Hi, I'd like us to build a tabletop contact mask aligner. University labs and small sensor makers keep telling me the same thing: they want to print a chrome mask onto a resist-coated wafer, a few batches a week, and production aligners cost too much and fill a room. Users load and align by eye and hand, and most of them are students. They must not drag resist across the mask while they align, and they must not knock the alignment out between lining up and exposing. Think 30 machines a year, and a build cost under 35,000 euros each.

It takes wafers up to 100 mm across and 2 mm thick, and 5 inch masks, 126.6 mm square and 2.3 mm thick. Lines of 1 µm have to come out. The resists need the near-ultraviolet lines from 365 to 436 nm, with at least 10 mW/cm² at 405 nm, even to ±5% over the wafer. Alignment marks sit 20 to 50 mm apart, and people want to look around 15 mm to every side of them. Expect a wafer to be put down up to 4 mm off and 30° twisted.

It stands on the lab's own anti-vibration table, under a flow hood: 950 mm wide, 1200 deep and 850 high, in every position it can take. Keep it under 220 kg, which is what that table carries. The room is clean and at 20 to 25 °C. On the wall there's a 100 V, 15 A circuit, air and nitrogen at 0.5 MPa and vacuum at -0.08 MPa, all on 6 mm hose. We're a precision machine shop with our own sheet-metal corner and two fitters. There's no money for hard tooling, and I can't spare a fitter for weeks of hand scraping.

The designer's answer:

**What 1 µm asks for**

Diffraction sets the first rule. Behind a mask edge the blur grows roughly as √(wavelength × gap). At 405 nm it reaches 1 µm when the gap is 2.5 µm, so the wafer has to be pressed on the mask for exposure. It can't be pressed on while it is being aligned, or the resist drags. So the cycle is: touch, to make the two faces parallel; drop a few tens of micrometres; align; touch again; expose. That last rise must not move the wafer sideways, and this governs the whole middle of the machine.

**Where the lamp goes**

A microscope and an exposure beam both need the space over the mask. The beam needs a lamp, a homogeniser and a long collimator, and that makes a house 550 mm long. Stood on end over the mask table, whose top is at 265 mm, it would reach 815 mm before the microscope had any room. The hood allows 850. So the house lies flat behind the stage on one steel column, 70 mm thick, and a mirror turns the beam down.

The microscope could slide aside on long rails, but a second mount would then have to hold the mirror. I hang the microscope from a pivot at y 72, z 503 and put the mirror on its back. One 45° swing on two ball bearings clears the view and brings the mirror in. The beam runs at z 434. The mirror's face lies 2 mm in front of the pivot, so the turned beam comes down 0.2 mm from the wafer's axis. The mirror is 126 wide and 180 long, which at 45° spans 127 mm.

A 25 mm air cylinder swings it: 491 mm² × 0.5 MPa = 245 N on an arm of at least 48 mm, or 11.8 N m. A pilot check block holds the microscope up if the air is cut. Down, it rests on two stop posts; up, it stops on the cylinder's own end, so the knuckle on the rod has to be set with care.

**Light**

LEDs would need three colours combined, and optics and drivers of our own for 30 machines. A short mercury arc gives all the lines from one small spot, and lamp, collector and supply can be bought. I take 500 W. With about 50 m³/h from a 120 mm fan the air warms by 500 / (0.0139 × 1.2 × 1005) = 30 K; a 1 kW lamp would double that. The homogeniser shows a 28 mm opening to a 300 mm lens, so the light spreads ±2.7°. Over a 10 µm gap that smears an edge by 0.5 µm to each side, one more reason for real contact.

**Two stages, one on the other**

Looking around the marks and aligning are different jobs. For the first, mask and wafer move together on a cross stage, ±20 mm, by two ball levers. Moving the microscope would move the mirror too. For the second, only the wafer moves, ±5 mm in X and Y, on smaller slides. All four axes run on bought crossed rollers, set against ground shoulders, so nobody scrapes anything.

Motors on the wafer's axes would bring drives, sensors and software, and the cost target rules them out. A hand can do it if the gearing is right. An M6 x 1 screw turned directly moves 1 µm in 0.36°, or 0.2 mm at the rim of a 62 mm knob: too little to feel. An 8:1 ball reducer behind a 26 mm fine knob makes it 2.9°, or 0.65 mm at the finger, and the large knob stays for coarse moves. A spring of 12 to 22 N takes up the backlash.

Rotation is split in the same way. The ring turns ±35° by a lever, and a tangent screw of 0.5 pitch on a 61 mm arm adds ±7°. Ring and bronze sleeve hang in 90° cones, which centre them without play.

**The lift**

A plain piston would be simplest, but a running fit has 0.05 mm of play, fifty line widths. So I separate pushing from guiding. The 36 mm piston is 0.2 mm loose and floats on two O-rings. The socket above it runs in the ring on two rows of six 3 mm balls, preloaded by 3 µm. Both races are 440C, induction hardened and ground. The contact regulator ends at 0.2 MPa: 1018 mm² × 0.2 = 204 N, less at least 52 N of return springs, leaves 152 N at most on the mask.

Under the piston's cylinder an eccentric of 1.5 mm throw gives 3 mm of height by hand, at most 0.16 mm for each turn of its 60:1 fine knob. A length gauge reads the gap. The chuck sits on a ground sphere of 22 mm radius, centred in the top of a 0.525 mm wafer, so levelling doesn't shift it. Vacuum locks the sphere.

To load, either the wafer comes out or the mask goes away. Pulling the wafer out would take slides, lift and hoses along. The mask table goes instead, 135 mm back on two rails, and its front edge stops 5 mm behind the centred chuck.

**Seeing both marks**

Two objectives move from 18 to 60 mm apart, and a knife-edge prism joins their fields. The magnification is 80/18 × 180/80 = 10, and 100 with the eyepieces, so 1 µm looks like 0.1 mm.

**Making thirty a year**

A solid iron base of 705 x 830 x 48 would weigh 202 kg and use up nearly all of the mass limit. I cast it ribbed, with a 13 mm deck, from cut foam that burns away: each base costs a new foam, but no lasting pattern. Its outer faces are milled. The microscope body is an A356 sand casting over one core, as milling such a hollow box from solid wastes most of the block. Stage plates are milled and ground steel; brackets, beams and mask table are milled 6061. Covers are 2 mm steel, cut by laser and bent, with reliefs at the corners. Most round parts are turned. The chuck is lapped and hard anodised, since wafers slide on it. Optics, guides, bearings, reducers, cylinders, valves and electrics are bought, except for the lift's own guide and cylinder and two circuit boards.

The fitters dowel column and saddle to the base, then build up levers, cross stage, wafer slides and lift. Brackets, beams and mask table follow. The lamp house is built aside and set on the saddle, where two dowels aim it; their holes are reamed beforehand through saddle and house floor together. Then come microscope, console and tower, hoses and wiring, and last the lamp is centred.

**Check against the brief**

- Mask and 100 mm wafer: met. The nest is 127.3 mm square, and the height drive goes down 2.25 mm, where a 2 mm wafer needs 1.48.
- Smaller wafers: missed. They leave the chuck's outer vacuum groove, at 41 mm radius, open, and need a chuck of their own. I have to add one for each size the labs print; which sizes those are is a question for the buyer.
- Wafer 30° twisted: met, with ±35°.
- Wafer 4 mm off: met. The slides reach ±5 mm, and the wafer's flat lies 47.3 mm from its centre. An outer vacuum groove at 44 mm radius would end at 44.75, and open under a wafer that lies more than 2.5 mm off, away from its flat. So the groove sits at 41 mm radius: it ends at 41.75, inside the 47.3 − 4 = 43.3 mm that the flat leaves. That holds less of the rim, whose flatness needs measuring.
- Marks 20 to 50 mm apart, 15 mm of looking around: met, with 18 to 60 mm and ±20 mm.
- Space: met. About 770 wide and 920 deep over knobs and levers at the ends of their travel, 840 wide with the lamp door half open, 1040 deep with it folded back, and about 730 high with the microscope up.
- Mass: estimated at about 180 kg; to be weighed.
- Supplies: met. 800 W takes 8 to 9 A at 100 V, and the three inlets take 6 mm hose.
- Clean room at 20 to 25 °C, under a flow hood: not shown. The chimney blows the lamp's warm air out to the back and the right; particles at the wafer and the alignment's drift with warmth have to be measured.
- 1 µm lines, the light from 365 to 436 nm at the mask and 10 mW/cm²: to be tested.
- ±5% over the wafer: missed whenever the cross stage is left off its middle; in the middle, to be tested.
- No drag, and alignment kept through contact: missed as long as the feed knobs can be turned while the wafer is pressed on; a lock that holds them during contact must be worked out. The rise itself is to be tested on printed wafers.
- No hard tooling, no scraping: met. The microscope body's pattern and core box are the only casting tools.
- Cost: not costed; the parts list must be priced against the 35,000 euros before release. Hand feeds, bought guides and optics, bent covers and the foam-cast base serve it.

One more weak spot can't stay: the cross stage must be brought back to its middle before exposure, and no detent marks it. At 20 mm off, the wafer's edge lies at 70 mm, past the mirror's 63, and gets far too little light. A switch on each cross axis must keep the shutter shut until the stage is back; its place, its leads from the moving plates and how near the middle it has to close are still to be worked out. Three smaller ones stay open. On a 2 mm wafer the sphere's centre lies 1.5 mm too low, so levelling shifts the wafer slightly; aligning afterwards should correct that, which a print on such a wafer has to show. The lamp house's air flow is an estimate, and fan and lamp-cap temperatures need measuring before a machine is shipped. The base has no feet and relies on the lab's table; I still have to ask the buyer whether that is flat enough to carry it without rocking.

**Lost vacuum, dark wafer edges and unlocked feed knobs**

The model that follows still has a single chuck, no switches on the cross stage and no lock on the feed knobs. All three changes hold up its release.

design.py (build123d, millimetres) builds the pieces and their assembly, and ends with product, the parts list, where each made piece names the folder of its shop programs. Its other words: bodies: what moves as one, the first standing still; joins: how the copies of a body hold; joints: a tree, each at 0 in the pose drawn; stops: copies that meet at the end of a range; loops: pins that close a linkage; couples: gears, screws, belts and cables; followers: pushed along until they touch; springs: their two ends; order: each copy with the way it comes from, and how far; show: about six seconds of the product at work; yearly: how many are made in a year; spec: the ratings, loads, sizes and flows of such a product; drives: what moves each axis; tools: tool points with their payload; harnesses: wires and cables with their ends, holds and runs, cut to length; tolerances: datums, sizes and fits that matter, by piece. Part 1 of 10:

FILE: design.py
"""Tabletop contact mask aligner for 100 mm wafers and 5 inch masks, with a 500 W mercury lamp.

The origin lies on the wafer's axis, at the underside of the base. Each module has its pieces' functions first,
then their places and the screws between them. A screw is listed once: its holes.
"""

from collections import defaultdict, namedtuple
from math import acos, asin, cos, degrees, radians, sin, sqrt, tan

from build123d import *


# ---------------------------------------------------------------- sizes

SHEET, BEND_R, SHEET_EDGE = 2, 2, 0.3  # all covers
FOOT_W, FOOT_SCREW_OUT, FOOT_SCREW_IN = 13.5, 9, 16  # the flanges by which covers stand on the base
RUN = 0.05  # play of a running fit, off the shaft
PRESS, BOND = 0.04, 0.03  # interference of a press fit; play for retaining compound
STUD_NUT_T, RING_LUG_T, LOCK_WASHER_T = 3.2, 0.8, 0.5
WAVE_T, WAVE_GAP = 0.5, 0.7  # a wave washer: its strip, and the gap in which it presses

BASE_W, BASE_D, BASE_H = 705, 830, 48
BASE_LEFT, BASE_FRONT, BASE_EDGE = -557, -130, 1.2
BASE_DECK, STAGE_DECK, BASE_RIM, BASE_RIB, BASE_BOSS_D, BASE_BOSS_Z = 13, 21, 16, 12, 110, 6
BASE_CELLS = (3, 4)
BAR_HOLE_IN, BAR_HOLE_Z, BAR_HOLE_D = 60, 23, 16
BAR_WAY_D = 22  # cast through the ribs and the stage's pad

SOLE_W, SOLE_D, SOLE_H, SOLE_FOOT, SOLE_SCREWS_APART = 224, 160, 15, 7, 198
CROSS_W, CROSS_FRONT, CROSS_BACK = 240, -104, 96
CROSS_Z, CROSS_H = 64, 17
TOP_Z, TOP_H = 82, 15
DECK_Z = TOP_Z + TOP_H
CROSS_TRAVEL = 20
CLAMPING_HOLES = [(-50, 20), (50, 20)]  # hold the wide plates on the mill
TOP_PLUGS, SIDE_PLUG = [(-84, -42), (-84, -91)], (-52, 6)  # screws that close spare threads in the top plate, and in the cross plate's left edge
ROLLER_W, ROLLER_H, ROLLER_LIFT, ROLLER_SCREW = 18, 8, 0.3, 5.5  # crossed roller ways, size 3
LONG_WAY, SHORT_WAY, WAY_LAND = 175, 100, 0.7
CROSS_X_WAYS, CROSS_Y_WAYS, WAFER_WAYS = 70, 95, 42
LEVER_Z, LEVER_T, LEVER_W, LEVER_PIN = 49, 5, 14, 8
LEVER_SHOULDER, LEVER_WASHER_T = 8, 1
LEVER_SHIM_T = round(LEVER_SHOULDER - LEVER_T - 2 * LEVER_WASHER_T - WAVE_GAP, 1)
X_LEVER_AT, X_LEVER_ANGLE, X_LEVER_L, X_LEVER_ARM = (4, 16), -58.5, 230, 70  # pivot and arm
Y_LEVER_AT, Y_LEVER_ANGLE, Y_LEVER_L, Y_LEVER_ARM = (-55, -31), -135, 158, 50  # pivot and arm
X_DOG_AT, Y_DOG_AT, DOG_T = 77, 50, 5
LIMIT_OUT, LIMIT_BLOCK, LIMIT_DEPTH, LIMIT_GAP, LIMIT_UP, DOG_DROP = 12, 16, 19, 23, 6, 11

SLIDE_W = 124
X_SLIDE_Z, X_SLIDE_H = 98, 15
Y_SLIDE_Z, Y_SLIDE_H = 114, 16
WAFER_TRAVEL, FEED_LEAD, FEED_RATIO = 5, 1, 8
X_FEED_Z, Y_FEED_Z, Y_FEED_SEAT = 106, 122, -100
FEED_KNOB_D, FEED_KNOB_SCREWS = 62, 25
STOP_PIN_AT, STOP_PIN_D, STOP_PIN_SEAT, STOP_PIN_IN, NUT_GROOVE_AT, DRIVE_FLAT = 10, 4, 3.98, 8, 6.5, 2
SPRING_PAD_L, SPRING_PLUG_L = 6, 8

LIFT_Z, LIFT_H, LIFT_D = 130, 84, 84
LIFT_FLAT = 40
SLEEVE_Z, SLEEVE_D, SKIRT_D, QUILL_D, PISTON_D, NECK_D = 160, 72, 58, 48, 36, 20
RING_Z, RING_H, RING_D = 215, 19, 86
SEAT_CONE, SLEEVE_PLAY, SLEEVE_GAP = 4, 0.2, 0.5  # sleeve and ring hang in lapped cones of 90 degrees, which centre them without play
KEY_Z, ARM_Z, ARM_D, ARM_END, TANGENT_Y, PLUNGER_L = 202.5, 183, 8, 74, -61, 23.5
KEY_D, ARM_SEAT = 5, SLEEVE_D / 2 - 0.3
COARSE_TURN, FINE_TURN = 35, 7
TANGENT_PITCH, TANGENT_TRAVEL, TANGENT_CLIP_AT = 0.5, 7.5, 6
PLUNGER_D, PLUNGER_BORE, PLUNGER_PITCH = 5.5, 5.6, 0.5
TANGENT_BUSH_D = 8.5  # lets the tap for the plunger's thread pass
CAM_Z, CAM_BEARING, CAM_D, CAM_THROW, CAM_SET, CAM_RATIO = 145, -35, 24, 1.5, 30, 60
CAM_SEAT_D, CAM_ROLLER_W = 15, 5  # ball bearing 6802 on the eccentric
CAM_HEAD = 86  # from the wafer's axis to the datum of the height knob's reducer
HEIGHT_KNOB_D, HEIGHT_KNOB_SCREWS = 50, 19
QUILL_Z = CAM_Z + CAM_D / 2 + CAM_THROW * sin(radians(CAM_SET))
QUILL_TOP, PISTON_Z, SOCKET_Z = 208, 174, 214
CONTACT_PORT, SPHERE_PORT = (168, 45), (223, 68)  # height and bearing
NIPPLE_SEAT, NIPPLE_END, NIPPLE_THREAD, NIPPLE_TAP = 22.5, 50, 5, 6.5
PISTON_SEAL_ZS, SKIRT_SEAL_ZS = (177, 190), (178, 188)
CONTACT_LIFT, SPHERE_R, SPHERE_D, SPHERE_PILOT_D = 1, 22, 38, 12
GUIDE_D, GUIDE_BALL, GUIDE_ROWS, RACE_Z = 46, 3, (217, 230.5), 212  # the lift's guide: two rows of balls, chosen for 3 um of preload
RACE_D = GUIDE_D + 2 * GUIDE_BALL
PISTON_PLAY = 0.2  # the piston floats on its seals, and leaves the guiding to the balls
GAUGE_PIN_D, GAUGE_PIN_L, GAUGE_PIN_IN, RING_SLOT_L = 5, 40, 5.5, 11.5
KEY_PAD_R, KEY_PLUG_END = 31.5, 24
RETURN_SPRING_R, RETURN_POCKET = 13.5, 13
MASK_W, MASK_T, MASK_NEST = 126.6, 2.3, 127.3
WAFER_D, WAFER_T, WAFER_FLAT = 100, 0.525, 32.5  # 100 mm wafer
MASK_SEAT_Z = 246
WAFER_TOP = MASK_SEAT_Z - MASK_T - CONTACT_LIFT
CHUCK_D, CHUCK_T, CHUCK_GROOVES, CHUCK_GROOVE_W = 104, 5, (22, 33, 41), 1.5  # a wafer that lies 4 mm off still covers the outer groove at its flat
CHUCK_Z = WAFER_TOP - WAFER_T - CHUCK_T
SOCKET_H = CHUCK_Z - SOCKET_Z - 0.4  # its rim stops the chuck at a tilt of 1 degree
LOCK_GROOVE_Z = SPHERE_PORT[0] - SOCKET_Z - 1.5
PROBE_R, PROBE_BEARING, PROBE_Z, PROBE_FLAT = 55, 104, 196, 41.5

CHEEK_X, CHEEK_FRONT, CHEEK_BACK, CHEEK_FOOT = (86, 100), -33, 194, 15
CHEEK_MIDDLE = sum(CHEEK_X) / 2
CHEEK_DOWEL_D, CHEEK_DOWEL_YS, DOWEL_SLOT_L, DOWEL_SLOT_DEPTH = 4, (-14, 84), 8, 6
BEAM_X, BEAM_Y, BEAM_Z, BEAM_H = (66, 116), (-85, 220), 210, 30
TABLE_W, TABLE_D, TABLE_Z, TABLE_H, TABLE_WINDOW = 296, 156, 241, 24, 114
TABLE_STROKE, TABLE_RAIL_Z = 135, 227
FENCE_X, FENCE_W, FENCE_L, FENCE_T, FENCE_R = 99, 19.5, 279, 7, 5.5
RECESS_W, RECESS_H, RECESS_BACK = 162, 11, 73
MASK_GROOVE_R, ROOF_GROOVE_R, MASK_GROOVE_W, MASK_PORT_Z, FINGER_GRIP = 57.5, 64, 3, 258, 3
DETENT_D, DETENT_L, DETENT_BALL, DETENT_STROKE, DETENT_SUNK, DIMPLE_D, DIMPLE_LEAD = 3, 7, 2.5, 0.8, 0.3, 1.8, 0.2
HOLDER_T, HOLDER_WINDOW, HOLDER_TOP_W = 7, 104, 144
STRIKER_X, STRIKER_T, STOP_Z, STOP_PLATE_T = 128.5, 5, 231, 8
TABLE_CYLINDER_X, TABLE_CYLINDER_Z = 78, 258
BUFFER_X, BUFFER_Z = 142, 233

Spring = namedtuple("Spring", "wire outer active_coils free_length fitted_length")
SLIDE_SPRING = Spring(0.8, 6.3, 24, 52, SLIDE_W / 2 - SPRING_PLUG_L - STOP_PIN_AT - STOP_PIN_D / 2 - SPRING_PAD_L)  # 12 to 22 N against the feed's backlash
PLUNGER_SPRING = Spring(0.7, 5.4, 24, 51.5, 29.5)  # music wire: 14 to 29 N hold the tangent arm while the ring is turned on its seals
RETURN_SPRING = Spring(0.7, 4.7, 11, 19, RETURN_POCKET + CONTACT_LIFT)  # three push the piston down with 52 N, twice its seals' drag
KEY_SPRING = Spring(0.6, 6.3, 4, 12, KEY_PLUG_END - SPRING_PLUG_L - SPRING_PAD_L - GAUGE_PIN_D / 2)  # 8 N hold the gauge pin on one flank of its slot, against 250 N mm
COLLAR_SPRING = Spring(0.7, 11.2, 3, 13, 6)  # 5 N take the play out of a focus collar's thread, and hold it

HOUSE_W, HOUSE_D, HOUSE_H = 240, 550, 287
HOUSE_Y, HOUSE_Z = 145, 287
HOUSE_IN = HOUSE_W - 2 * SHEET
PLATE_T = 12
MIDDLE_Y = 320
LAMP_Y, ARC_Z = 435, 23
COLUMN_Y, COLUMN_D, COLUMN_PILOT_D, SADDLE_T = 345, 70, 25, 16
FRAME_DOWEL, COLUMN_DOWEL_R, SADDLE_SCREWS_APART = (6, 20), 26, 120
WELL_W, WELL_D, WELL_SPACER, LONG_SPACER, SHORT_SPACER = 200, 130, 80, 60, 32
WELL_BAFFLE_X, WELL_BAFFLE_H = 66, 55
INSULATOR_D, INSULATOR_L, INSULATOR_TAP, INSULATORS_R = 10, 20, 7, 26
LAMP_FOOT, LAMP_FLANGE_T, LAMP_HUB_D = 72, 3, 30
LAMP_PLATE_T, LAMP_SCREWS_R = 6, 36
STANDOFF_D, STANDOFF_L, LAMP_LOCK_L = 7.1, 6, 25  # self-clinching standoff M4 and its set screw
LAMP_PLATE_GAP = WELL_SPACER - LONG_SPACER - LAMP_PLATE_T
LAMP_SPRING = Spring(1, 8, 5, 20, LAMP_PLATE_GAP)  # three hold the lamp up against its adjusting screws with 35 N each
LAMP_CAP_END, LAMP_PIN_END, COOLER_TOP = 86, 94, 90  # from the arc
SIDE_BOX_Y, SIDE_BOX_D, SIDE_BOX_H = 438, 200, 310
CHIMNEY_Y, CHIMNEY_W, CHIMNEY_D = 465, 222, 168
EXHAUST_VENT, EXHAUST_PITCH, EXHAUST_Z, EXHAUST_COUNTS = (11.5, 21), 14, 20, (14, 10)  # in the chimney's back and right walls
DOOR_Y, DOOR_Z, DOOR_W, DOOR_H = 515, 140, 160, 200
LENS_D, LENS_CLEAR, LENS_RIM, LENS_SAG, LENS_RING_T = 150, 142, 4, 18.9, 5  # R 142.5 in quartz gives f 300 at 365 nm; the mask's window needs 137 clear at a spread of 2.7 degrees
DOSE_SENSOR_W, DOSE_SENSOR_R, DOSE_SENSOR_BEARING = 10, 79, 45
SHUTTER_X, SHUTTER_SWING = 50, 45
LIGHT_Y, LIGHT_W, LIGHT_D, LIGHT_H, LIGHT_WING, LIGHT_AXIS = 485, 78, 80, 90, 71, 43
CONDENSER_X, CONDENSER_D, CONDENSER_L, CONDENSER_CLEAR = 33, 25, 20, 22  # images the filament, at 0.7 of its size, on the light guide's end

PIVOT_Y, PIVOT_Z, PIVOT_D, BOSS_D, SWING = 72, 503, 12, 38, 45
BOSS_X, BOSS_L, BOSS_FLAT = 96, 21, 16
SWING_W, SWING_Y, SWING_T, SWING_Z, SWING_H = 170, 50, 14, 293, 261
SHIELD_X, SHIELD_T = 91.5, 3
MIRROR_T, CLIP_GAP = 6, 0.8
BEAM_AXIS_Z = 434  # the swung mirror turns a beam at this height down the wafer's axis
CRANK_Y, CRANK_Z = 60, 448
CYLINDER_X, CLEVIS_Y, CLEVIS_Z = -142, 226, 290

SCOPE_W, SCOPE_Z, SCOPE_FRONT, SCOPE_BACK, SCOPE_WALL, SCOPE_FLOOR = 174, 292, -40, 34, 8, 7
BROW_Y, BROW_Z, BROW_SLOPE, CHIN_Z = -84, (191, 209), 28, 144
GUIDE_Z, SLOT_W, SLOT_H, THUMB_SCREW_L = 326, 82, 22, 9
OBJECTIVE_X, OBJECTIVE_TRAVEL, CARRIER_Z = 9, 21, 283
SPACING_Y, SPACING_Z, SPACING_LEAD = -18, 287, 0.7
CARRIER_RODS, CARRIER_ROD_L = [(19, 306), (-9.5, 306)], 110
FOCUS_Y, FOCUS_BLOCK_Z, FOCUS_NUT_Z, FOCUS_RAIL_X, FOCUS_LEAD, FOCUS_RANGE = 42, 533, 478, 48, 0.5, (-1, 9)
FIELD_KNOB_AT, FIELD_THROW = (-68, 379), 2
FOLD_Z, FIELD_Z, RELAY_Z, RETURN_PRISM_X, RETURN_PRISM_L, PRISM_W = 375.25, 400.25, 443, 49, 40, 15  # heights of the beams in the microscope
FIELD_PRISM_L, FIELD_PRISM_W, EDGE_Z = 20, 12, FIELD_Z + 2  # each beam meets the middle of its half of the 8 mm field
ACHROMAT_D, ACHROMAT_CLEAR, ACHROMAT_T, ACHROMAT_RIM, ACHROMAT_F, GLASS_INDEX = 18, 16, 4.5, 3.7, 80, 1.517  # tube and relay lenses
RELAY_MIRROR = (20, 25, 3)
COLLAR_D, COLLAR_H, COLLAR_TOP, COLLAR_PITCH, COLLAR_TRAVEL = 17, 7.5, 15, 0.5, 0.5  # each objective's own focus
FIELD_RAIL_Z, FIELD_RAIL_L, FIELD_SLIDE_T = 412, 70, 4.5
EYE_FACE, EYE_RISE, EYE_SPAN, HEAD_W, HEAD_FACE_H, ROOF_SLOPE = (-119.5, 251.5), 20, 60, 132, 55, 22

TOWER_X, TOWER_Y, TOWER_W, TOWER_D, TOWER_H = -183.5, 292, 109, 93, 518
GAUGE_X, REGULATOR_X, GAUGE_Z, GAUGE_PITCH, GAUGE_D = -26.5, 25, 125, 111, 45
GAUGE_DIAL_D, GAUGE_DIAL_Z, GAUGE_GLASS_D, GAUGE_GLASS_Z = 38, -1.5, 39, 1.5
GAUGE_SHELF = 24  # from the tower's face to the brackets' webs
SHELF_SCREWS = [(-19, -38), (19, -38)]

CONSOLE_X, CONSOLE_Y, CONSOLE_W, CONSOLE_D, CONSOLE_H = -399, 13, 286, 558, 182
DESK_LIP, DESK_SLOPE = 20, 43.5
DESK_RUN = (CONSOLE_H - DESK_LIP) / tan(radians(DESK_SLOPE))
BUTTON_PITCH, BUTTON_ROWS = 30.5, (85, 43)
SWITCH_PLATE_W, SWITCH_PLATE_H, SWITCH_PLATE_T, SWITCH_PLATE_AT = 245, 103, 1.5, 63
TOUCH_AT, DIMMER_AT, DIMMER_TURN = (-40.5, 168.5), (92, 170), 300
READOUT_Y, READOUT_W, READOUT_D, READOUT_H, READOUT_LEAN = 232, 211, 209, 112, 10
INLET_Y, INLET_PITCH, INLET_Z = 457, 27, 27
MOUNTING_Z, BOARD_SPACER, BOARD_T = 16, 20, 1.6
HOSE_HOLE_Y, HOSE_HOLE_Z, HOSE_HOLE_D = 365, 70, 18  # from the console into the tower

# ---------------------------------------------------------------- features

X, Y, Z = Vector(1, 0, 0), Vector(0, 1, 0), Vector(0, 0, 1)
SIDES = (-1, 1)
ADD, CUT, KEEP = Mode.ADD, Mode.SUBTRACT, Mode.INTERSECT
SKETCH_PLANES = {"X": (Plane.YZ, X), "Y": (Plane.XZ, Y), "Z": (Plane.XY, Z)}
HERE = Location()


def span(size):
    """From and to: a single number is a width about zero."""
    return tuple(sorted(size)) if isinstance(size, (tuple, list, range)) else (-size / 2, size / 2)


def along(origin, way, x_dir=None):
    """A place whose z axis points that way."""
    return Location(Plane(origin=origin, x_dir=x_dir or (Y if abs(way.X) > 0.99 else X), z_dir=way))


def point(place, *xyz):
    return (place * Pos(*xyz)).position


def heading(place, way):
    return point(place, way) - place.position


def polar(radius, angle):
    return radius * cos(radians(angle)), radius * sin(radians(angle))


def circle_of(radius, count, start=0):
    return [polar(radius, start + 360 * k / count) for k in range(count)]


def grid(us, vs):
    """Two numbers give the corners of a centred rectangle; lists give rows and columns."""
    return [(u, v) for u in span(us) for v in span(vs)]


def pull(sketch, axis, length, mode, at):
    plane, way = SKETCH_PLANES[axis]
    start, end = span(length)
    extrude(at * Pos(way * start) * (plane * sketch), amount=end - start, dir=heading(at, way), mode=mode)


def prism(axis, outline, length, mode=ADD, at=HERE):
    """An outline of corners (u, v) or (u, v, radius), extruded along an axis. u, v: y, z for X; x, z for Y; x, y for Z."""
    with BuildSketch(mode=Mode.PRIVATE) as profile:
        with BuildLine():
            Polyline(*[corner[:2] for corner in outline], close=True)
        make_face()
        for u, v, radius in (corner for corner in outline if len(corner) == 3):
            fillet(profile.vertices().sort_by_distance((u, v, 0))[0], radius)
    pull(profile.sketch, axis, length, mode, at)


def block(x, y, z, mode=ADD, r=0, axis="Z", at=HERE):
    """A box or a pocket; r rounds the edges along the axis."""
    (u0, u1), (v0, v1), length = map(span, {"X": (y, z, x), "Y": (x, z, y), "Z": (x, y, z)}[axis])
    pads(axis, (u1 - u0, v1 - v0), [((u0 + u1) / 2, (v0 + v1) / 2)], length, mode, r, at)


def pads(axis, size, spots, length, mode=ADD, r=0, at=HERE):
    """A pattern of rectangles."""
    with BuildSketch(mode=Mode.PRIVATE) as profile, Locations(*spots):
        RectangleRounded(*size, r) if r else Rectangle(*size)
    pull(profile.sketch, axis, length, mode, at)


def rods(axis, d, spots, length, mode=ADD, at=HERE):
    """A pattern of circles."""
    with BuildSketch(mode=Mode.PRIVATE) as profile, Locations(*spots):
        Circle(d / 2)
    pull(profile.sketch, axis, length, mode, at)


def drill(axis, d, spots, length, at=HERE):
    rods(axis, d, spots, length, CUT, at)


def slots(axis, overall, width, spots, length, angle=0, mode=CUT, at=HERE):
    with BuildSketch(mode=Mode.PRIVATE) as profile, Locations(*spots):
        SlotOverall(overall, width, rotation=angle)
    pull(profile.sketch, axis, length, mode, at)


def hexagon(flats, length, mode=ADD):
    prism("Z", circle_of(flats / sqrt(3), 6), length, mode)


def ticks(radius, size, count, start, sweep, length, at=HERE):
    """The engraved marks of a dial."""
    with BuildSketch(mode=Mode.PRIVATE) as marks, PolarLocations(radius, count, start, sweep, endpoint=True):
        Rectangle(*size)
    pull(marks.sketch, "Z", length, CUT, at)


def revolved(outline, mode=ADD, at=HERE):
    """A half section of corners (r, z), turned about z."""
    corners = [c for c, before in zip(outline, [outline[-1], *outline]) if c != before]
    with BuildSketch(mode=Mode.PRIVATE) as profile:
        with BuildLine():
            Polyline(*corners, close=True)
        make_face()
    revolve(at * (Plane.XZ * profile.sketch), Axis(at.position, heading(at, Z)), mode=mode)


def turned(start, *steps, edge=0.3, mode=ADD, at=HERE):
    """A stepped round along z: from start, each step (diameter, to). The ends are chamfered by edge, or by a pair of sizes."""
    outline, z = [], start
    for d, to in steps:
        outline += [(d / 2, z), (d / 2, to)]
        z = to
    (first, _), (last, _) = outline[0], outline[-1]
    low, high = edge if isinstance(edge, tuple) else (edge, edge)
    revolved([(0, start), (first - low, start), (first, start + low), *outline[1:-1], (last, z - high), (last - high, z), (0, z)], mode, at)


def bored(start, *steps, at=HERE):
    turned(start, *steps, edge=0, mode=CUT, at=at)


def groove(radii, z, width):
    revolved([(radii[k], z + side * width / 2) for k, side in ((0, -1), (1, -1), (1, 1), (0, 1))], CUT)


def relief(d, shoulder, way, pitch=None):
    """The undercut of an outside thread that runs that way from a shoulder."""
    pitch = pitch or PITCH[d]
    width = max(2 * pitch, 1.5)
    groove((d / 2 - 0.7 * pitch, d / 2), shoulder + way * width / 2, width)


def lead_in(d, z, way, length):
    """A cone of 20 degrees at the mouth of a bore that runs that way, for a seal or a close fit."""
    revolved([(0, z), (d / 2 + length * tan(radians(20)), z), (d / 2, z + way * length), (0, z + way * length)], CUT)


def blind(d, depth, core, run_on, top=0):
    """The half section of a hole that goes down from top, with the drill's run-on and point under it."""
    low = top - depth
    return [(0, top), (d / 2, top), (d / 2, low), (core / 2, low), (core / 2, low - run_on), (0, low - run_on - 0.3 * core)]


def drilled(d, depth, at):
    revolved(blind(d, depth, d, 0), CUT, at)


def reamed(d, depth, at):
    revolved(blind(d, depth, round(d - 0.2, 1), 1), CUT, at)


def tapped(d, depth, at, pitch=None):
    pitch = pitch or PITCH[d]
    revolved(blind(d, depth, d - pitch, 2 * pitch), CUT, at)


def ball(d, centre, mode=ADD):
    with Locations(centre):
        Sphere(d / 2, mode=mode)


def arc_slot(width, z, half_angle, bearing, reach):
    """A slot in a round wall, in which a radial pin swings to both sides of a bearing."""
    prism("Z", [(0, 0), *(polar(reach * 1.3, bearing + half_angle * k) for k in (-1, 0, 1))], (z - width / 2, z + width / 2), CUT)
    for side in SIDES:
        drill("X", width, [(0, z)], (8, reach), at=Rot(0, 0, bearing + side * half_angle))


def beside(path, distance):
    """The path moved to its left."""
    corners = [Vector(*c) for c in path]
    lefts = [Z.cross((b - a).normalized()) for a, b in zip(corners, corners[1:])]
    moved = [c + (p + q) * (distance / (1 + p.dot(q))) for c, p, q in zip(corners, [lefts[0], *lefts], [*lefts, lefts[-1]])]
    return [(m.X, m.Y) for m in moved]


def folded(axis, path, length, t=SHEET, r=BEND_R, at=HERE):
    """Bent sheet: the path is one face, the metal lies to its left."""
    corners = [Vector(*c) for c in path]
    turns_left = [(b - a).cross(c - b).Z > 0 for a, b, c in zip(corners, corners[1:], corners[2:])]
    back = beside(path, t)
    near = [(*c, r + t if left else r) for c, left in zip(path[1:], turns_left)]
    far = [(*c, r if left else r + t) for c, left in zip(back[1:], turns_left)]
    prism(axis, [path[0], *near, path[-1], back[-1], *far[::-1], back[0]], length, at=at)


def foot_flange(length, at=HERE):
    """Folded out toward -x from a wall whose outer face is x = 0."""
    start, end = span(length)
    block((0, SHEET), (start - SHEET, end + SHEET), (0, SHEET + BEND_R + 1), CUT, at=at)
    folded("Y", [(-FOOT_W, 0), (SHEET, 0), (SHEET, 8)], length, at=at)


def pan(w, d, h, closed=True):
    """A sheet on z = 0 with four walls folded up, relieved at the corners."""
    corner = SHEET + BEND_R + 0.5
    folded("Y", [(-w / 2, h), (-w / 2, 0), (w / 2, 0), (w / 2, h)], d - 2 * corner)
    folded("X", [(-d / 2, h), (-d / 2, 0), (d / 2, 0), (d / 2, h)], w - 2 * corner)
    if closed:
        pads("Z", (SHEET, d), [(side * (w - SHEET) / 2, 0) for side in SIDES], (corner, h))
        pads("Z", (w - 2 * SHEET - 1, SHEET), [(0, side * (d - SHEET) / 2) for side in SIDES], (corner, h))


def brushed(sheet, size):
    """Breaks the edges of a sheet's outline, vents and windows on both faces; a size of 0 leaves them as cut."""
    if not size:
        return
    meeting = defaultdict(list)
    for face in sheet.faces():
        for edge in face.outer_wire().edges():
            meeting[edge].append(face)
    skins, cut = list(sheet.faces().sort_by(SortBy.AREA)[-2:]), []
    for skin in skins:
        cut += [edge for wire in skin.inner_wires() if wire.length > 20 and wire.edges().filter_by(GeomType.LINE) for edge in wire.edges()]
        for edge in skin.outer_wire().edges():
            other, = (face for face in meeting[edge] if face != skin)
            if skin.normal_at(edge @ 0.5).get_angle(other.normal_at(edge @ 0.5)) > 45:
                cut.append(edge)
            elif other not in skins:
                skins.append(other)
    chamfer(cut, size)


# ---------------------------------------------------------------- parts list and screws

IRON, STEEL, C45, FREE_STEEL, DC01 = "cast iron GJL-300", "mild steel S235", "steel C45", "free-cutting steel 11SMnPb30", "steel DC01"
ALU, ALU_SHEET, ALU_CAST = "aluminium 6061-T6", "aluminium 5052-H32", "aluminium A356"
STAINLESS, STAINLESS_SHEET, HARD_STAINLESS = "stainless steel 303", "stainless steel 304", "stainless steel 420"
TOUGH_STEEL, TOUGH_STAINLESS = "alloy steel 42CrMo4", "stainless steel 17-4PH"  # as sold, heat treated: for what takes a hand's full force at a stop
BRONZE, BRASS, SPRING_STEEL, RACE_STEEL, ACETAL = "bronze CuSn12", "brass C360", "spring steel", "stainless steel 440C", "acetal (POM)"
CREAM, BLACK, BLACKENED, CHROME, SATIN = "#ecebdf paint", "black anodised", "blackened steel", "chrome", "aluminium"
BRIGHT, OXIDISED, PLASTIC, GREY = "stainless steel", "#2b2622 bronze", "black plastic", "#6b6b68 plastic"

PITCH = {2: 0.4, 2.5: 0.45, 3: 0.5, 4: 0.7, 5: 0.8, 6: 1, 8: 1.25, 10: 1.5}
CLEARANCE = {2: 2.4, 2.5: 2.9, 3: 3.4, 4: 4.5, 5: 5.5, 6: 6.6, 8: 9, 10: 11}
CAP_HEAD = {2: 3.8, 2.5: 4.5, 3: 5.5, 4: 7, 5: 8.5, 6: 10, 8: 13, 10: 16}
COUNTERBORE = {2: 4.4, 2.5: 5, 3: 6, 4: 8, 5: 9.5, 6: 11, 8: 14, 10: 17.5}
KEY = {2: 1.5, 2.5: 2, 3: 2.5, 4: 3, 5: 4, 6: 5, 8: 6, 10: 8}
PAN_HEAD = {2: (4, 1.6), 3: (5.6, 2.4), 4: (8, 3.1)}
WASHER = {4: (4.3, 9, 0.8), 6: (6.4, 12, 1.6), 8: (8.4, 16, 1.6)}
CLINCH, CLINCH_SHANK = {3: (4.2, 6.3, 1.5), 4: (5.4, 7.9, 2), 5: (6.4, 8.7, 2)}, 0.9  # self-clinching nuts: hole, body and its height
CAP, PAN, BUTTON, SUNK, SET, KNURLED = "Cap screw", "Pan screw", "Button screw", "Countersunk screw", "Set screw", "Knurled screw"
STANDARD = {CAP: "ISO4762", PAN: "ISO7045", BUTTON: "ISO7380", SUNK: "ISO10642", SET: "ISO4026", KNURLED: "flat knurled thumb screw"}

Fastening = namedtuple("Fastening", "between washers screws way travel")
PIECES, PLACES, BODIES = {}, defaultdict(list), defaultdict(list, frame=[])
HOLES, TAPPED, CLINCHED, FASTENINGS, JOINS = defaultdict(dict), defaultdict(list), defaultdict(list), [], []


def copy_of(name, body, place):
    PLACES[name].append(place)
    BODIES[body].append(f"{name}-{len(PLACES[name])}")
    return BODIES[body][-1]


def listed(name, entry, body, places):
    """Enters a piece in the parts list, if it is new, and gives its further copies."""
    PIECES.setdefault(name, entry)
    places = places if isinstance(places, list) else [places]
    return [copy_of(name, body if isinstance(body, str) else body[k], place) for k, place in enumerate(places)]


def made(name, material, finish, body, places, **words):
    return listed(name, dict(folder=name.lower().replace(" ", "_"), material=material, finish=finish, **words), body, places)


def bought(name, what, finish, grams, body, places, **words):
    return listed(name, dict(bought=what, finish=finish, grams=grams, **words), body, places)


def standard(name, size, body, places, **words):
    return listed(name, dict(bought=size, **words), body, places)


def thread(is_male, d, pitch, start, end):
    """Ends given as numbers lie on the z axis."""
    start, end = ([0, 0, e] if isinstance(e, (int, float)) else list(e) for e in (start, end))
    return {"male": is_male, "d": d, "pitch": pitch, "from": start, "to": end}


def male(*sizes):
    return thread(True, *sizes)


def female(*sizes):
    return thread(False, *sizes)


def port_threads(ports, d=5):
    return [female(d, PITCH[d], port.position, point(port, 0, 0, -5)) for port in ports]


def each(names):
    """The copies meant by a piece's name, a copy's name or a list of these."""
    if not isinstance(names, str):
        return [copy for name in names for copy in each(name)]
    return [f"{names}-{k + 1}" for k in range(len(PLACES[names]))] if names in PLACES else [names]


def pairs(first, second):
    """Copies paired in turn; the shorter list shares each of its copies."""
    first, second = each(first), each(second)
    count = max(len(first), len(second))
    return [(first[k * len(first) // count], second[k * len(second) // count]) for k in range(count)]


def piece_of(copy):
    return copy.rpartition("-")[0]


def place_of(copy):
    return PLACES[piece_of(copy)][int(copy.rpartition("-")[2]) - 1]


def body_of(copy):
    return next(body for body, members in BODIES.items() if copy in members)


def joined(first, second, how):
    JOINS.extend([a, b, how] for a, b in pairs(first, second))


def locked(first, second):
    """A thread that is held, and sealed, by anaerobic compound."""
    joined(first, second, "glue")  # it can be undone with a tool


def toothed_washer(place, d=4):
    """Bites through a coat, so that the sheet under it is earthed."""
    name = "Toothed washer" if d == 4 else f"Toothed washer M{d}"
    PIECES[name] = dict(bought=f"serrated lock washer DIN 6798 A{WASHER[d][0]}", finish="zinc steel", grams=d / 20, material="spring steel")
    return copy_of(name, "frame", place)


def note_hole(copy, seat, outline):
    """Keeps a hole in its piece's coordinates; gives its place there if it is new."""
    local = place_of(copy).inverse() * seat
    key = tuple(round(v, 2) for v in (*local.position, *heading(local, Z)))
    known = HOLES[piece_of(copy)].setdefault(tuple(outline), {})
    return None if key in known else known.setdefault(key, local)


def clinch_nut(sheet, d, place):
    """Pressed into the back of a sheet; z points away from it."""
    name, hole = f"Clinch nut M{d}", CLINCH[d][0] / 2
    PIECES[name] = {"bought": f"CLINCH M{d}"}
    note_hole(sheet, place, [(0, 0), (hole, 0), (hole, -SHEET), (0, -SHEET)])
    CLINCHED[sheet].append(nut := copy_of(name, body_of(sheet), place))
    joined(nut, sheet, "press")
    return nut


def screwed(through, into, screw, way, face, spots, grip, sink=0, washer=False, on=None, also=(), after=(), reach=2, wall=None, nut=False, clinch=False, lock=False, earth=False):
    """Screws (kind, d, length) that go in along way, at spots on the face at that coordinate, and clamp a thickness of grip.
    Coordinates are those of through, or of on: into, or a place. sink: the counterbore's depth. also: further pieces passed. after: pieces that must be there first.
    reach: how far outside the face the screw's tip starts. wall: the thickness of into, if it is tapped right through. nut: into is listed with its thread.
    clinch: into is sheet, and gets clinch nuts. lock: with thread locker. earth: the first screw has a toothed washer."""
    kind, d, length = screw
    name, pitch, hole = f"{kind} M{d}x{length}", PITCH[d], CLEARANCE[d] / 2
    PIECES[name] = {"bought": f"{STANDARD[kind]} M{d}x{length}", "finish": BRIGHT}
    if kind == KNURLED:
        PIECES[name].update(grams=6, threads=[male(d, pitch, 0, -length)])
    rise = WASHER[d][2] if washer else 0
    top = sink + 0.5 if kind == SET else -grip
    end = top - wall if wall else rise - length - 2 * pitch
    threaded = [(0, top), (d / 2, top), (d / 2, end), (0, end)] if wall or kind == SET else blind(d, top - end, d - pitch, 2 * pitch, top)
    if kind == SUNK:
        mouth = [(0, sink), (1.12 * d + sink, sink), (hole, hole - 1.12 * d)]
    elif sink:
        mouth = [(0, sink), (COUNTERBORE[d] / 2, sink), (COUNTERBORE[d] / 2, 0), (hole, 0)]
    else:
        mouth = [(0, 0), (hole, 0)]
    clear = [*mouth, (hole, -grip), (0, -grip)]
    for host, target in pairs(through, into):
        frame = on if isinstance(on, Location) else place_of(target if on else host)
        body = body_of(target)
        fastening = Fastening({host, target, *each(also), *each(after)}, [], [], heading(frame, -way), length + sink + reach)
        for u, v in spots:
            seat = frame * along((face, u, v) if way.X else (u, face, v) if way.Y else (u, v, face), -way) * Pos(0, 0, -sink)
            for copy in (host, *each(also)) if grip else ():
                note_hole(copy, seat, clear)
            if clinch:
                fastening.between.add(clinch_nut(target, d, seat * along((0, 0, top - SHEET), -Z)))
            elif local := note_hole(target, seat, threaded):
                TAPPED[piece_of(target)].append(tap := female(d, pitch, point(local, 0, 0, top), point(local, 0, 0, end)))
                if "bought" in (entry := PIECES[piece_of(target)]) and not nut:
                    entry["threads"] = [*entry.get("threads", []), tap]
            if washer:
                PIECES[f"Washer M{d}"] = {"bought": f"ISO7089 M{d}", "finish": BRIGHT}
                fastening.washers.append(copy_of(f"Washer M{d}", body, seat))
            if earth:
                fastening.washers.append(toothed_washer(seat, d))
            fastening.screws.append(copy_of(name, body, seat * Pos(0, 0, LOCK_WASHER_T if earth else rise)))
            earth = False
        if lock:
            locked(fastening.screws, target)
        FASTENINGS.append(fastening)


def set_screwed(hub, shaft, d, length, way, face, tip, *spots, on=None, lock=True):
    """Set screws that enter the hub at face and bear on the shaft at tip, both coordinates along way."""
    for host, held in pairs(hub, shaft):
        screwed(host, host, (SET, d, length), way, face, spots, 0, sink=abs(face - tip) - length, on=on, also=[held], lock=lock)


def dowelled(name, upper, lower, size, z, spots, walls=(None, None), slotted=False):
    """Upright dowels (d, length), half in each piece, at spots on the joint at the height z. walls: the thickness of either, if it is reamed right through.
    slotted: the upper piece takes the last dowel in a slot of its own."""
    (d, length), (over, under) = size, (*each(upper), *each(lower))
    PIECES[name] = {"bought": f"ISO2338 {d}x{length}"}
    for x, y in spots:
        for copy, way, wall in zip((over, under), (-Z, Z), walls):
            if slotted and copy == over and (x, y) == spots[-1]:
                continue
            note_hole(copy, along((x, y, z), way), [(0, 0), (d / 2, 0), (d / 2, -wall), (0, -wall)] if wall else blind(d, length / 2 + (copy == over), d - 0.2, 1))
        JOINS.append([copy_of(name, body_of(under), Pos(x, y, z - length / 2)), under, "press"])


def screw_holes(name):
    """The clearance holes, counterbores and tapped holes of all screws that pass or enter this piece."""
    for outline, places in HOLES[name].items():
        with BuildPart(mode=Mode.PRIVATE) as tool:
            revolved(list(outline))
        with Locations(*places.values()):
            add(tool.part, mode=CUT)


def make_screw(kind, d, length):
    with BuildPart() as part:
        tip = [(d / 2, -length), (0, -length)]
        if kind == CAP:
            r, top, key = CAP_HEAD[d] / 2, d, KEY[d]
            revolved([(0, top), (0.9 * r, top), (r, 0.9 * top), (r, 0), (d / 2, 0), *tip])
        elif kind in (PAN, BUTTON):
            across, top = PAN_HEAD[d] if kind == PAN else (1.9 * d, 0.55 * d)
            r, rim, key = across / 2, 0.45 if kind == PAN else 0.15, 0.6 * d
            revolved([(0, top), (0.5 * r, top), (0.85 * r, (rim + 0.33) * top), (r, rim * top), (r, 0), (d / 2, 0), *tip])
        elif kind == SUNK:
            top, key = 0, 0.6 * d
            revolved([(0, 0), (1.12 * d, 0), (d / 2, -0.62 * d), *tip])
        else:
            top, key = 0, d / 2
            revolved([(0, 0), (d / 2, 0), (d / 2, 0.12 * d - length), (0.38 * d, -length), (0, -length)])
        if kind == PAN:
            block(d, d / 5, (top / 2, top), CUT)
            block(d / 5, d, (top / 2, top), CUT)
        else:
            hexagon(key, (top - 0.45 * d, top), CUT)
    return part.part


def make_ring(bore, outside, height):
    with BuildPart() as part:
        revolved([(bore / 2, 0), (outside / 2, 0), (outside / 2, height), (bore / 2, height)])
    return part.part


def make_o_ring(bore, cord):
    with BuildPart() as part:
        Torus((bore + cord) / 2, cord / 2)
    return part.part


def make_spring(spring):
    return make_ring(spring.outer - 2 * spring.wire, spring.outer, spring.fitted_length)


def make_nut(d, flats, height):
    with BuildPart() as part:
        hexagon(flats, (0, height))
        bored(0, (d, height))
    return part.part


def make_clinch_nut(d):
    with BuildPart() as part:
        hole, body, high = CLINCH[d]
        turned(-CLINCH_SHANK, (hole, 0), (body, high), edge=0)
        bored(-CLINCH_SHANK, (d, high))
    return part.part


def make_thumb_screw():
    with BuildPart() as part:
        turned(-THUMB_SCREW_L, (3, 0), (8, 10), edge=0.4)
        drill("Z", 1, circle_of(4.25, 14), (0, 10))
    return part.part


def make_knurled_screw(d, length):
    with BuildPart() as part:
        turned(-length, (d, 0), (4 * d, d - 0.5), edge=0.4)  # DIN 653
    return part.part


def make_pin(d, length):
    with BuildPart() as part:
        turned(0, (d, length), edge=d / 10)
    return part.part


def make_disc(d, t):
    with BuildPart() as part:
        turned(0, (d, t))
    return part.part


def make_e_clip(groove, outside, t):
    with BuildPart() as part:
        turned(0, (outside, t), edge=0)
        bored(0, (groove, t))
        block((0, outside), 0.7 * groove, (0, t), CUT)
    return part.part


def make_slab(w, d, h, r=0):
    with BuildPart() as part:
        block(w, d, (0, h), r=r)
    return part.part


def make_way(length, moving, name):
    """One rail of a crossed roller way; the fixed one is drawn with the roller cage."""
    with BuildPart() as part:
        half, mid = ROLLER_W / 2, ROLLER_H / 2
        if moving:
            low, high = ROLLER_LIFT, ROLLER_H + ROLLER_LIFT
            prism("X", [(0.4, low), (half, low), (half, high), (0.4, high), (0.4, mid + 1.65), (2.05, mid), (0.4, mid - 1.65)], length)
        else:
            prism("X", [(-half, 0), (-0.4, 0), (-0.4, mid - 2.4), (2, mid), (-0.4, mid + 2.4), (-0.4, ROLLER_H), (-half, ROLLER_H)], length)
        screw_holes(name)
    return part.part


# Miniature profile guides by size: rail height, overall height, carriage width and length, holes along and across.
GUIDES = {12: (8, 13, 27, 35, 15, 20), 15: (10, 16, 32, 42, 20, 25)}


def make_rail(size, length, name):
    with BuildPart() as part:
        high = GUIDES[size][0]
        block(length, size, (0, high))
        pads("X", (2, 2), [(side * size / 2, high - 2.5) for side in SIDES], length, CUT)
        screw_holes(name)
    return part.part


def make_carriage(size, name):
    with BuildPart() as part:
        high, overall, wide, length = GUIDES[size][:4]
        block(length, wide, (3, overall))
        block(length, size + RUN, (0, high + RUN), CUT)
        pads("X", (2 - RUN, 2 - RUN), [(side * size / 2, high - 2.5) for side in SIDES], length)
        screw_holes(name)
    return part.part


# ---------------------------------------------------------------- base and cross stage

X_LEVER = Pos(*X_LEVER_AT, LEVER_Z) * Rot(0, 0, X_LEVER_ANGLE)
Y_LEVER = Pos(*Y_LEVER_AT, LEVER_Z) * Rot(0, 0, Y_LEVER_ANGLE)
Y_LEVER_CRANK = polar(Y_LEVER_ARM, -Y_LEVER_ANGLE)
X_PIN, Y_PIN = point(X_LEVER, X_LEVER_ARM, 0, 0), point(Y_LEVER, *Y_LEVER_CRANK, 0)
BAR_HOLES = [(BASE_FRONT + y, BAR_HOLE_Z) for y in (BAR_HOLE_IN, BASE_D - BAR_HOLE_IN)]
BASE_X = (BASE_LEFT, BASE_LEFT + BASE_W)
BASE_BEVELS = [Plane(Vector(BASE_X[i > 0], BASE_FRONT + BASE_D * (j > 0), BASE_H) - Vector(i, j, k) * BASE_EDGE / 2, z_dir=(i, j, k))
               for i, j in grid(range(-1, 2), range(-1, 2)) for k in (0, 1) if abs(i) + abs(j) + k == 2]
WAY_CHANNEL = ROLLER_H + ROLLER_LIFT - 1  # a slide stands 1 above the plate under it
X_STOP_PIN, Y_STOP_PIN = (-STOP_PIN_AT, 0), (0, STOP_PIN_AT)
SOLE_DOWELS = grid(SOLE_SCREWS_APART, [35])


def base_casting(stock=0):
    """The ribbed casting, with that much stock on the faces that are milled."""
    block((BASE_X[0] - stock, BASE_X[1] + stock), (BASE_FRONT - stock, BASE_FRONT + BASE_D + stock), (-stock, BASE_H + stock))
    step_x, step_y = ((size - 2 * BASE_RIM + BASE_RIB) / count for size, count in zip((BASE_W, BASE_D), BASE_CELLS))
    first = BASE_RIM - BASE_RIB / 2
    for column, row in grid(*map(range, BASE_CELLS)):
        with BuildPart(mode=Mode.PRIVATE) as cell:
            block(step_x - BASE_RIB, step_y - BASE_RIB, (-stock, BASE_H - BASE_DECK), r=16)
            fillet(cell.edges().group_by(Axis.Z)[-1], 5)
        with Locations((BASE_LEFT + first + step_x * (column + 0.5), BASE_FRONT + first + step_y * (row + 0.5))):
            add(cell.part, mode=CUT)
    block(SOLE_W + 6, (-SOLE_D / 2 - 8, BASE_FRONT + first + step_y + 25), (BASE_H - STAGE_DECK, BASE_H), r=12)  # pad under the stage
    rods("Z", BASE_BOSS_D, [(0, COLUMN_Y)], (BASE_BOSS_Z, BASE_H))  # boss under the column
    block(BASE_BOSS_D, (BASE_FRONT + first + 2 * step_y, COLUMN_Y), (BASE_BOSS_Z, BASE_H))
    drill("X", BAR_WAY_D, BAR_HOLES, (BASE_X[0] + BASE_RIM, BASE_X[1] - BASE_RIM))  # each carrying bar passes from side to side


def make_base():
    with BuildPart() as part:
        base_casting()
        for plane in BASE_BEVELS:
            split(bisect_by=plane, keep=Keep.BOTTOM)
        for x in BASE_X:
            drill("X", BAR_HOLE_D, BAR_HOLES, (x - BASE_RIM - 2, x + BASE_RIM + 2))  # for the carrying bars
        for at in (X_LEVER_AT, Y_LEVER_AT):
            tapped(6, 11, Pos(*at, BASE_H))
        drill("Z", COLUMN_PILOT_D, [(0, COLUMN_Y)], (0, BASE_H))
        screw_holes("Base")
    return part.part


def make_base_plug():
    with BuildPart() as part:
        barb = -BASE_RIM - 0.5
        revolved([(0, barb - 2), (7.5, barb - 2), (8.3, barb), (7.95, barb), (7.95, 0), (11, 0), (11, 1.5), (8, 3), (0, 3.5)])
        bored(barb - 2, (14, -1))
    return part.part


def way_land(axis, ways, length, z):
    """The low land against which the two fixed rails of a slide are screwed."""
    block(*(length, 2 * ways - ROLLER_W)[::1 if axis == "X" else -1], (z, z + WAY_LAND))


def way_channels(axis, ways, length, inward=1):
    """One moving rail bears on its channel's outer wall; the back or left one has room for the preload screws."""
    for side in SIDES:
        loose = side == (1 if axis == "X" else -1)
        across = (side * (ways - ROLLER_W / 2 - inward), side * (ways + ROLLER_W / 2 + 0.5 * loose))
        block(*(length, across)[::1 if axis == "X" else -1], (0, WAY_CHANNEL), CUT)

def make_sole_plate():
    """Stands on three feet, so that both levers swing under it."""
    with BuildPart() as part:
        half, front, top = SOLE_W / 2, -SOLE_D / 2, SOLE_H + WAY_LAND
        tongue = [(X_DOG_AT - 15, front, 9), (X_DOG_AT - 15, CROSS_FRONT), (X_DOG_AT + 15, CROSS_FRONT), (X_DOG_AT + 15, front, 9)]
        prism("Z", [(-half, front), *tongue, (half, front), (half, -front), (-half, -front)], (SOLE_FOOT, SOLE_H))
        way_land("X", CROSS_X_WAYS, SOLE_W, SOLE_H)
        for side in SIDES:
            block((side * 85, side * half), (8, -front), (0, SOLE_FOOT))
        prism("Z", [(-20, front), (14, front), (8, front + 26), (2, front + 26)], (0, SOLE_FOOT))
        drill("Z", 22, [X_LEVER_AT, Y_LEVER_AT], (0, top))
        block((Y_PIN.X - 11, Y_PIN.X + 7), (Y_PIN.Y - 27, Y_PIN.Y + 27), (0, top), CUT, r=7)
        block((X_PIN.X - 27, X_PIN.X + 27), (-58, -19), (SOLE_FOOT, top), CUT, r=7)
        screw_holes("Sole plate")
    return part.part


def make_cross_plate():
    with BuildPart() as part:
        block(CROSS_W, (CROSS_FRONT, CROSS_BACK), (0, CROSS_H))
        way_land("Y", CROSS_Y_WAYS, (CROSS_FRONT, CROSS_BACK), CROSS_H)
        way_channels("X", CROSS_X_WAYS, CROSS_W)
        slots("Z", 38, LEVER_PIN, [(X_PIN.X, -38.5)], (0, 9), angle=90)
        block((Y_PIN.X - 31, Y_PIN.X + 27), (Y_PIN.Y - 26, Y_PIN.Y + 26), (0, CROSS_H + WAY_LAND), CUT, r=7)
        drill("Z", 6.6, CLAMPING_HOLES, (0, CROSS_H + WAY_LAND))
        screw_holes("Cross plate")
    return part.part


def make_top_plate():
    with BuildPart() as part:
        block(CROSS_W, (CROSS_FRONT, CROSS_BACK), (0, TOP_H))
        way_land("X", WAFER_WAYS, SLIDE_W - 2 * WAFER_TRAVEL, TOP_H)
        way_channels("Y", CROSS_Y_WAYS, (CROSS_FRONT, CROSS_BACK), inward=10)
        slots("Z", 58, LEVER_PIN, [(Y_PIN.X - 2, Y_PIN.Y)], (0, 7.5))
        reamed(STOP_PIN_SEAT, STOP_PIN_IN + WAY_LAND, Pos(*X_STOP_PIN, TOP_H + WAY_LAND))
        drill("Z", 6.6, CLAMPING_HOLES, (0, TOP_H + WAY_LAND))
        screw_holes("Top plate")
    return part.part


def lever(length, pin):
    slots("Z", length + LEVER_W, LEVER_W, [(length / 2, 0)], (0, LEVER_T), mode=ADD)
    rods("Z", 18, [(0, 0), (length, 0)], (0, LEVER_T))
    drill("Z", 8, [(0, 0)], (0, LEVER_T))
    drill("Z", 6, [(length, 0), pin], (0, LEVER_T))


def make_x_lever():
    with BuildPart() as part:
        lever(X_LEVER_L, (X_LEVER_ARM, 0))
    return part.part


def make_y_lever():
    with BuildPart() as part:
        slots("Z", Y_LEVER_ARM + LEVER_W, LEVER_W, [(Y_LEVER_ARM / 2, 0)], (0, LEVER_T), mode=ADD, at=Rot(0, 0, -Y_LEVER_ANGLE))
        lever(Y_LEVER_L, Y_LEVER_CRANK)
    return part.part


def make_lever_pivot():
    with BuildPart() as part:
        turned(-9, (6, 0), (8 - RUN, LEVER_SHOULDER), (13, LEVER_SHOULDER + 5.5))
        hexagon(4, (LEVER_SHOULDER + 2, LEVER_SHOULDER + 5.5), CUT)
    return part.part


def lever_pin(plate_z):
    """Screwed into a lever; its end runs in the slot under a plate."""
    length = plate_z + 6.5 - LEVER_Z - LEVER_T
    turned(-4.8, (6, 0), (LEVER_PIN - RUN, length), edge=(0.7, 0.5))
    relief(6, 0, -1, 0.75)
    block(LEVER_PIN, 1.2, (length - 1.5, length), CUT)


def make_x_lever_pin():
    with BuildPart() as part:
        lever_pin(CROSS_Z)
    return part.part


def make_y_lever_pin():
    with BuildPart() as part:
        lever_pin(TOP_Z)
    return part.part


def make_lever_stem():
    with BuildPart() as part:
        turned(-4.8, (6, 0), (18, 3), (8, 18), (6, 27), edge=0.7)
        relief(6, 0, -1, 0.75)
        relief(6, 18, 1)
    return part.part


def make_ball_knob():
    with BuildPart() as part:
        ball(20, (0, 0, 9))
        block(20, 20, (-2, 0), CUT)
        bored(0, (6, 11))
    return part.part


def limit_block(side):
    """On that side of the dog; x = 0 is its inner face, and z points away from the plate."""
    block((0, side * LIMIT_BLOCK), (-6.5, LIMIT_UP + 4), (0, LIMIT_DEPTH))
    block((0, side * -12), (LIMIT_UP - 4, LIMIT_UP + 4), (0, 3))
    drill("X", 6, [(0, LIMIT_OUT)], (0, side * LIMIT_BLOCK))


def make_left_limit_block():
    with BuildPart() as part:
        limit_block(-1)
        screw_holes("Left limit block")
    return part.part


def make_right_limit_block():
    with BuildPart() as part:
        limit_block(1)
        screw_holes("Right limit block")
    return part.part


def make_limit_screw():
    with BuildPart() as part:
        turned(0, (6, 45), (10, 57), edge=0.7)
    return part.part


def make_limit_dog():
    with BuildPart() as part:
        block(28, 8, (0, 16))
        block(DOG_T, (4, DOG_DROP + 6), (8, 16))
        screw_holes("Limit dog")
    return part.part


def ways(length, lower, upper, middle, apart, thickness, edge, bodies):
    """Two crossed roller ways along x of middle, the fixed rails inside. The upper plate has that thickness; its edge on the +y side takes the preload screws. Gives the rails."""
    what = f"crossed roller way size 3 x {length}"
    places = [middle * Rot(0, 0, turn) * Pos(0, apart, 0) for turn in (180, 0)]
    fixed = bought(f"Fixed rail {length}", what, "steel", length * 0.5, bodies[0], places)
    moving = bought(f"Moving rail {length}", what, "steel", length * 0.45, bodies[1], places)
    holes = [(length - 25) * (k / 3 - 0.5) for k in range(4)]
    screwed(fixed, lower, (CAP, 3, 8), -Z, ROLLER_H, grid(holes, [-ROLLER_SCREW]), ROLLER_H - 3.2, sink=3.2)
    over, back = thickness - WAY_CHANNEL, apart + ROLLER_W / 2
    screwed(upper, moving, (CAP, 4, 10), -Z, thickness + 1 + WAY_LAND, grid(holes, [ROLLER_SCREW]), over - 4.3, sink=4.3 + WAY_LAND, on="into")
    spots = grid([0.24 * length * k for k in (-1, 0, 1)], [ROLLER_H / 2 + ROLLER_LIFT])
    set_screwed(upper, moving[1], 4, 16 if edge - back >= 16 else 10, -Y, edge, back, *spots, on=middle)
    return fixed + moving


made("Base", IRON, CREAM, "frame", HERE, threads=[female(6, 1, (*at, BASE_H), (*at, BASE_H - 11)) for at in (X_LEVER_AT, Y_LEVER_AT)])
bought("Base plug", "blanking plug 16 mm", "#ecebdf plastic", 2, "frame", [along((x, y, z), X * side) for x, side in zip(BASE_X, SIDES) for y, z in BAR_HOLES], material="LDPE")
joined("Base plug", "Base", "snap")
made("Sole plate", STEEL, BLACKENED, "frame", Pos(0, 0, BASE_H))
made("Cross plate", STEEL, BLACKENED, "cross slide", Pos(0, 0, CROSS_Z))
made("Top plate", STEEL, BLACKENED, "stage", Pos(0, 0, TOP_Z))
screwed("Sole plate", "Base", (CAP, 6, 20), -Z, SOLE_H + WAY_LAND, [*grid(SOLE_SCREWS_APART, (20, 50)), (1, -71)], SOLE_H - 6.5, sink=6.5 + WAY_LAND)
dowelled("Frame dowel", "Sole plate", "Base", FRAME_DOWEL, BASE_H, SOLE_DOWELS, walls=(SOLE_H + WAY_LAND, None))
CROSS_MIDDLE = (CROSS_FRONT + CROSS_BACK) / 2
CROSS_X_RAILS = ways(LONG_WAY, "Sole plate", "Cross plate", Pos(0, 0, BASE_H + SOLE_H), CROSS_X_WAYS, CROSS_H, CROSS_BACK, ("frame", "cross slide"))
CROSS_Y_RAILS = ways(LONG_WAY, "Cross plate", "Top plate", Pos(0, CROSS_MIDDLE, CROSS_Z + CROSS_H) * Rot(0, 0, 90), CROSS_Y_WAYS, TOP_H, CROSS_W / 2, ("cross slide", "stage"))

# Each lever turns between two bronze washers; a wave washer loads them, so that the stage stays where it is put.
LEVERS = ("x lever", "y lever")
LEVER_ENDS = [X_LEVER * Pos(X_LEVER_L, 0, LEVER_T), Y_LEVER * Pos(Y_LEVER_L, 0, LEVER_T)]
LEVER_PIVOTS = [Pos(*at, BASE_H) for at in (X_LEVER_AT, Y_LEVER_AT)]
made("X lever", TOUGH_STEEL, CHROME, "x lever", X_LEVER, threads=[female(6, 0.75, (*at, LEVER_T), (*at, 0)) for at in ((X_LEVER_L, 0), (X_LEVER_ARM, 0))])
made("Y lever", TOUGH_STEEL, CHROME, "y lever", Y_LEVER, threads=[female(6, 0.75, (*at, LEVER_T), (*at, 0)) for at in ((Y_LEVER_L, 0), Y_LEVER_CRANK)])
made("Lever stem", STAINLESS, CHROME, LEVERS, LEVER_ENDS, threads=[male(6, 0.75, 0, -4.8), male(6, 1, 18, 27)])
bought("Ball knob", "ball knob DIN 319 20 M6", PLASTIC, 6, LEVERS, [end * Pos(0, 0, 18) for end in LEVER_ENDS], threads=[female(6, 1, 0, 11)])
bought("Lever pivot", f"shoulder screw 8 x {LEVER_SHOULDER} M6", BRIGHT, 10, "frame", LEVER_PIVOTS, threads=[male(6, 1, 0, -9)])
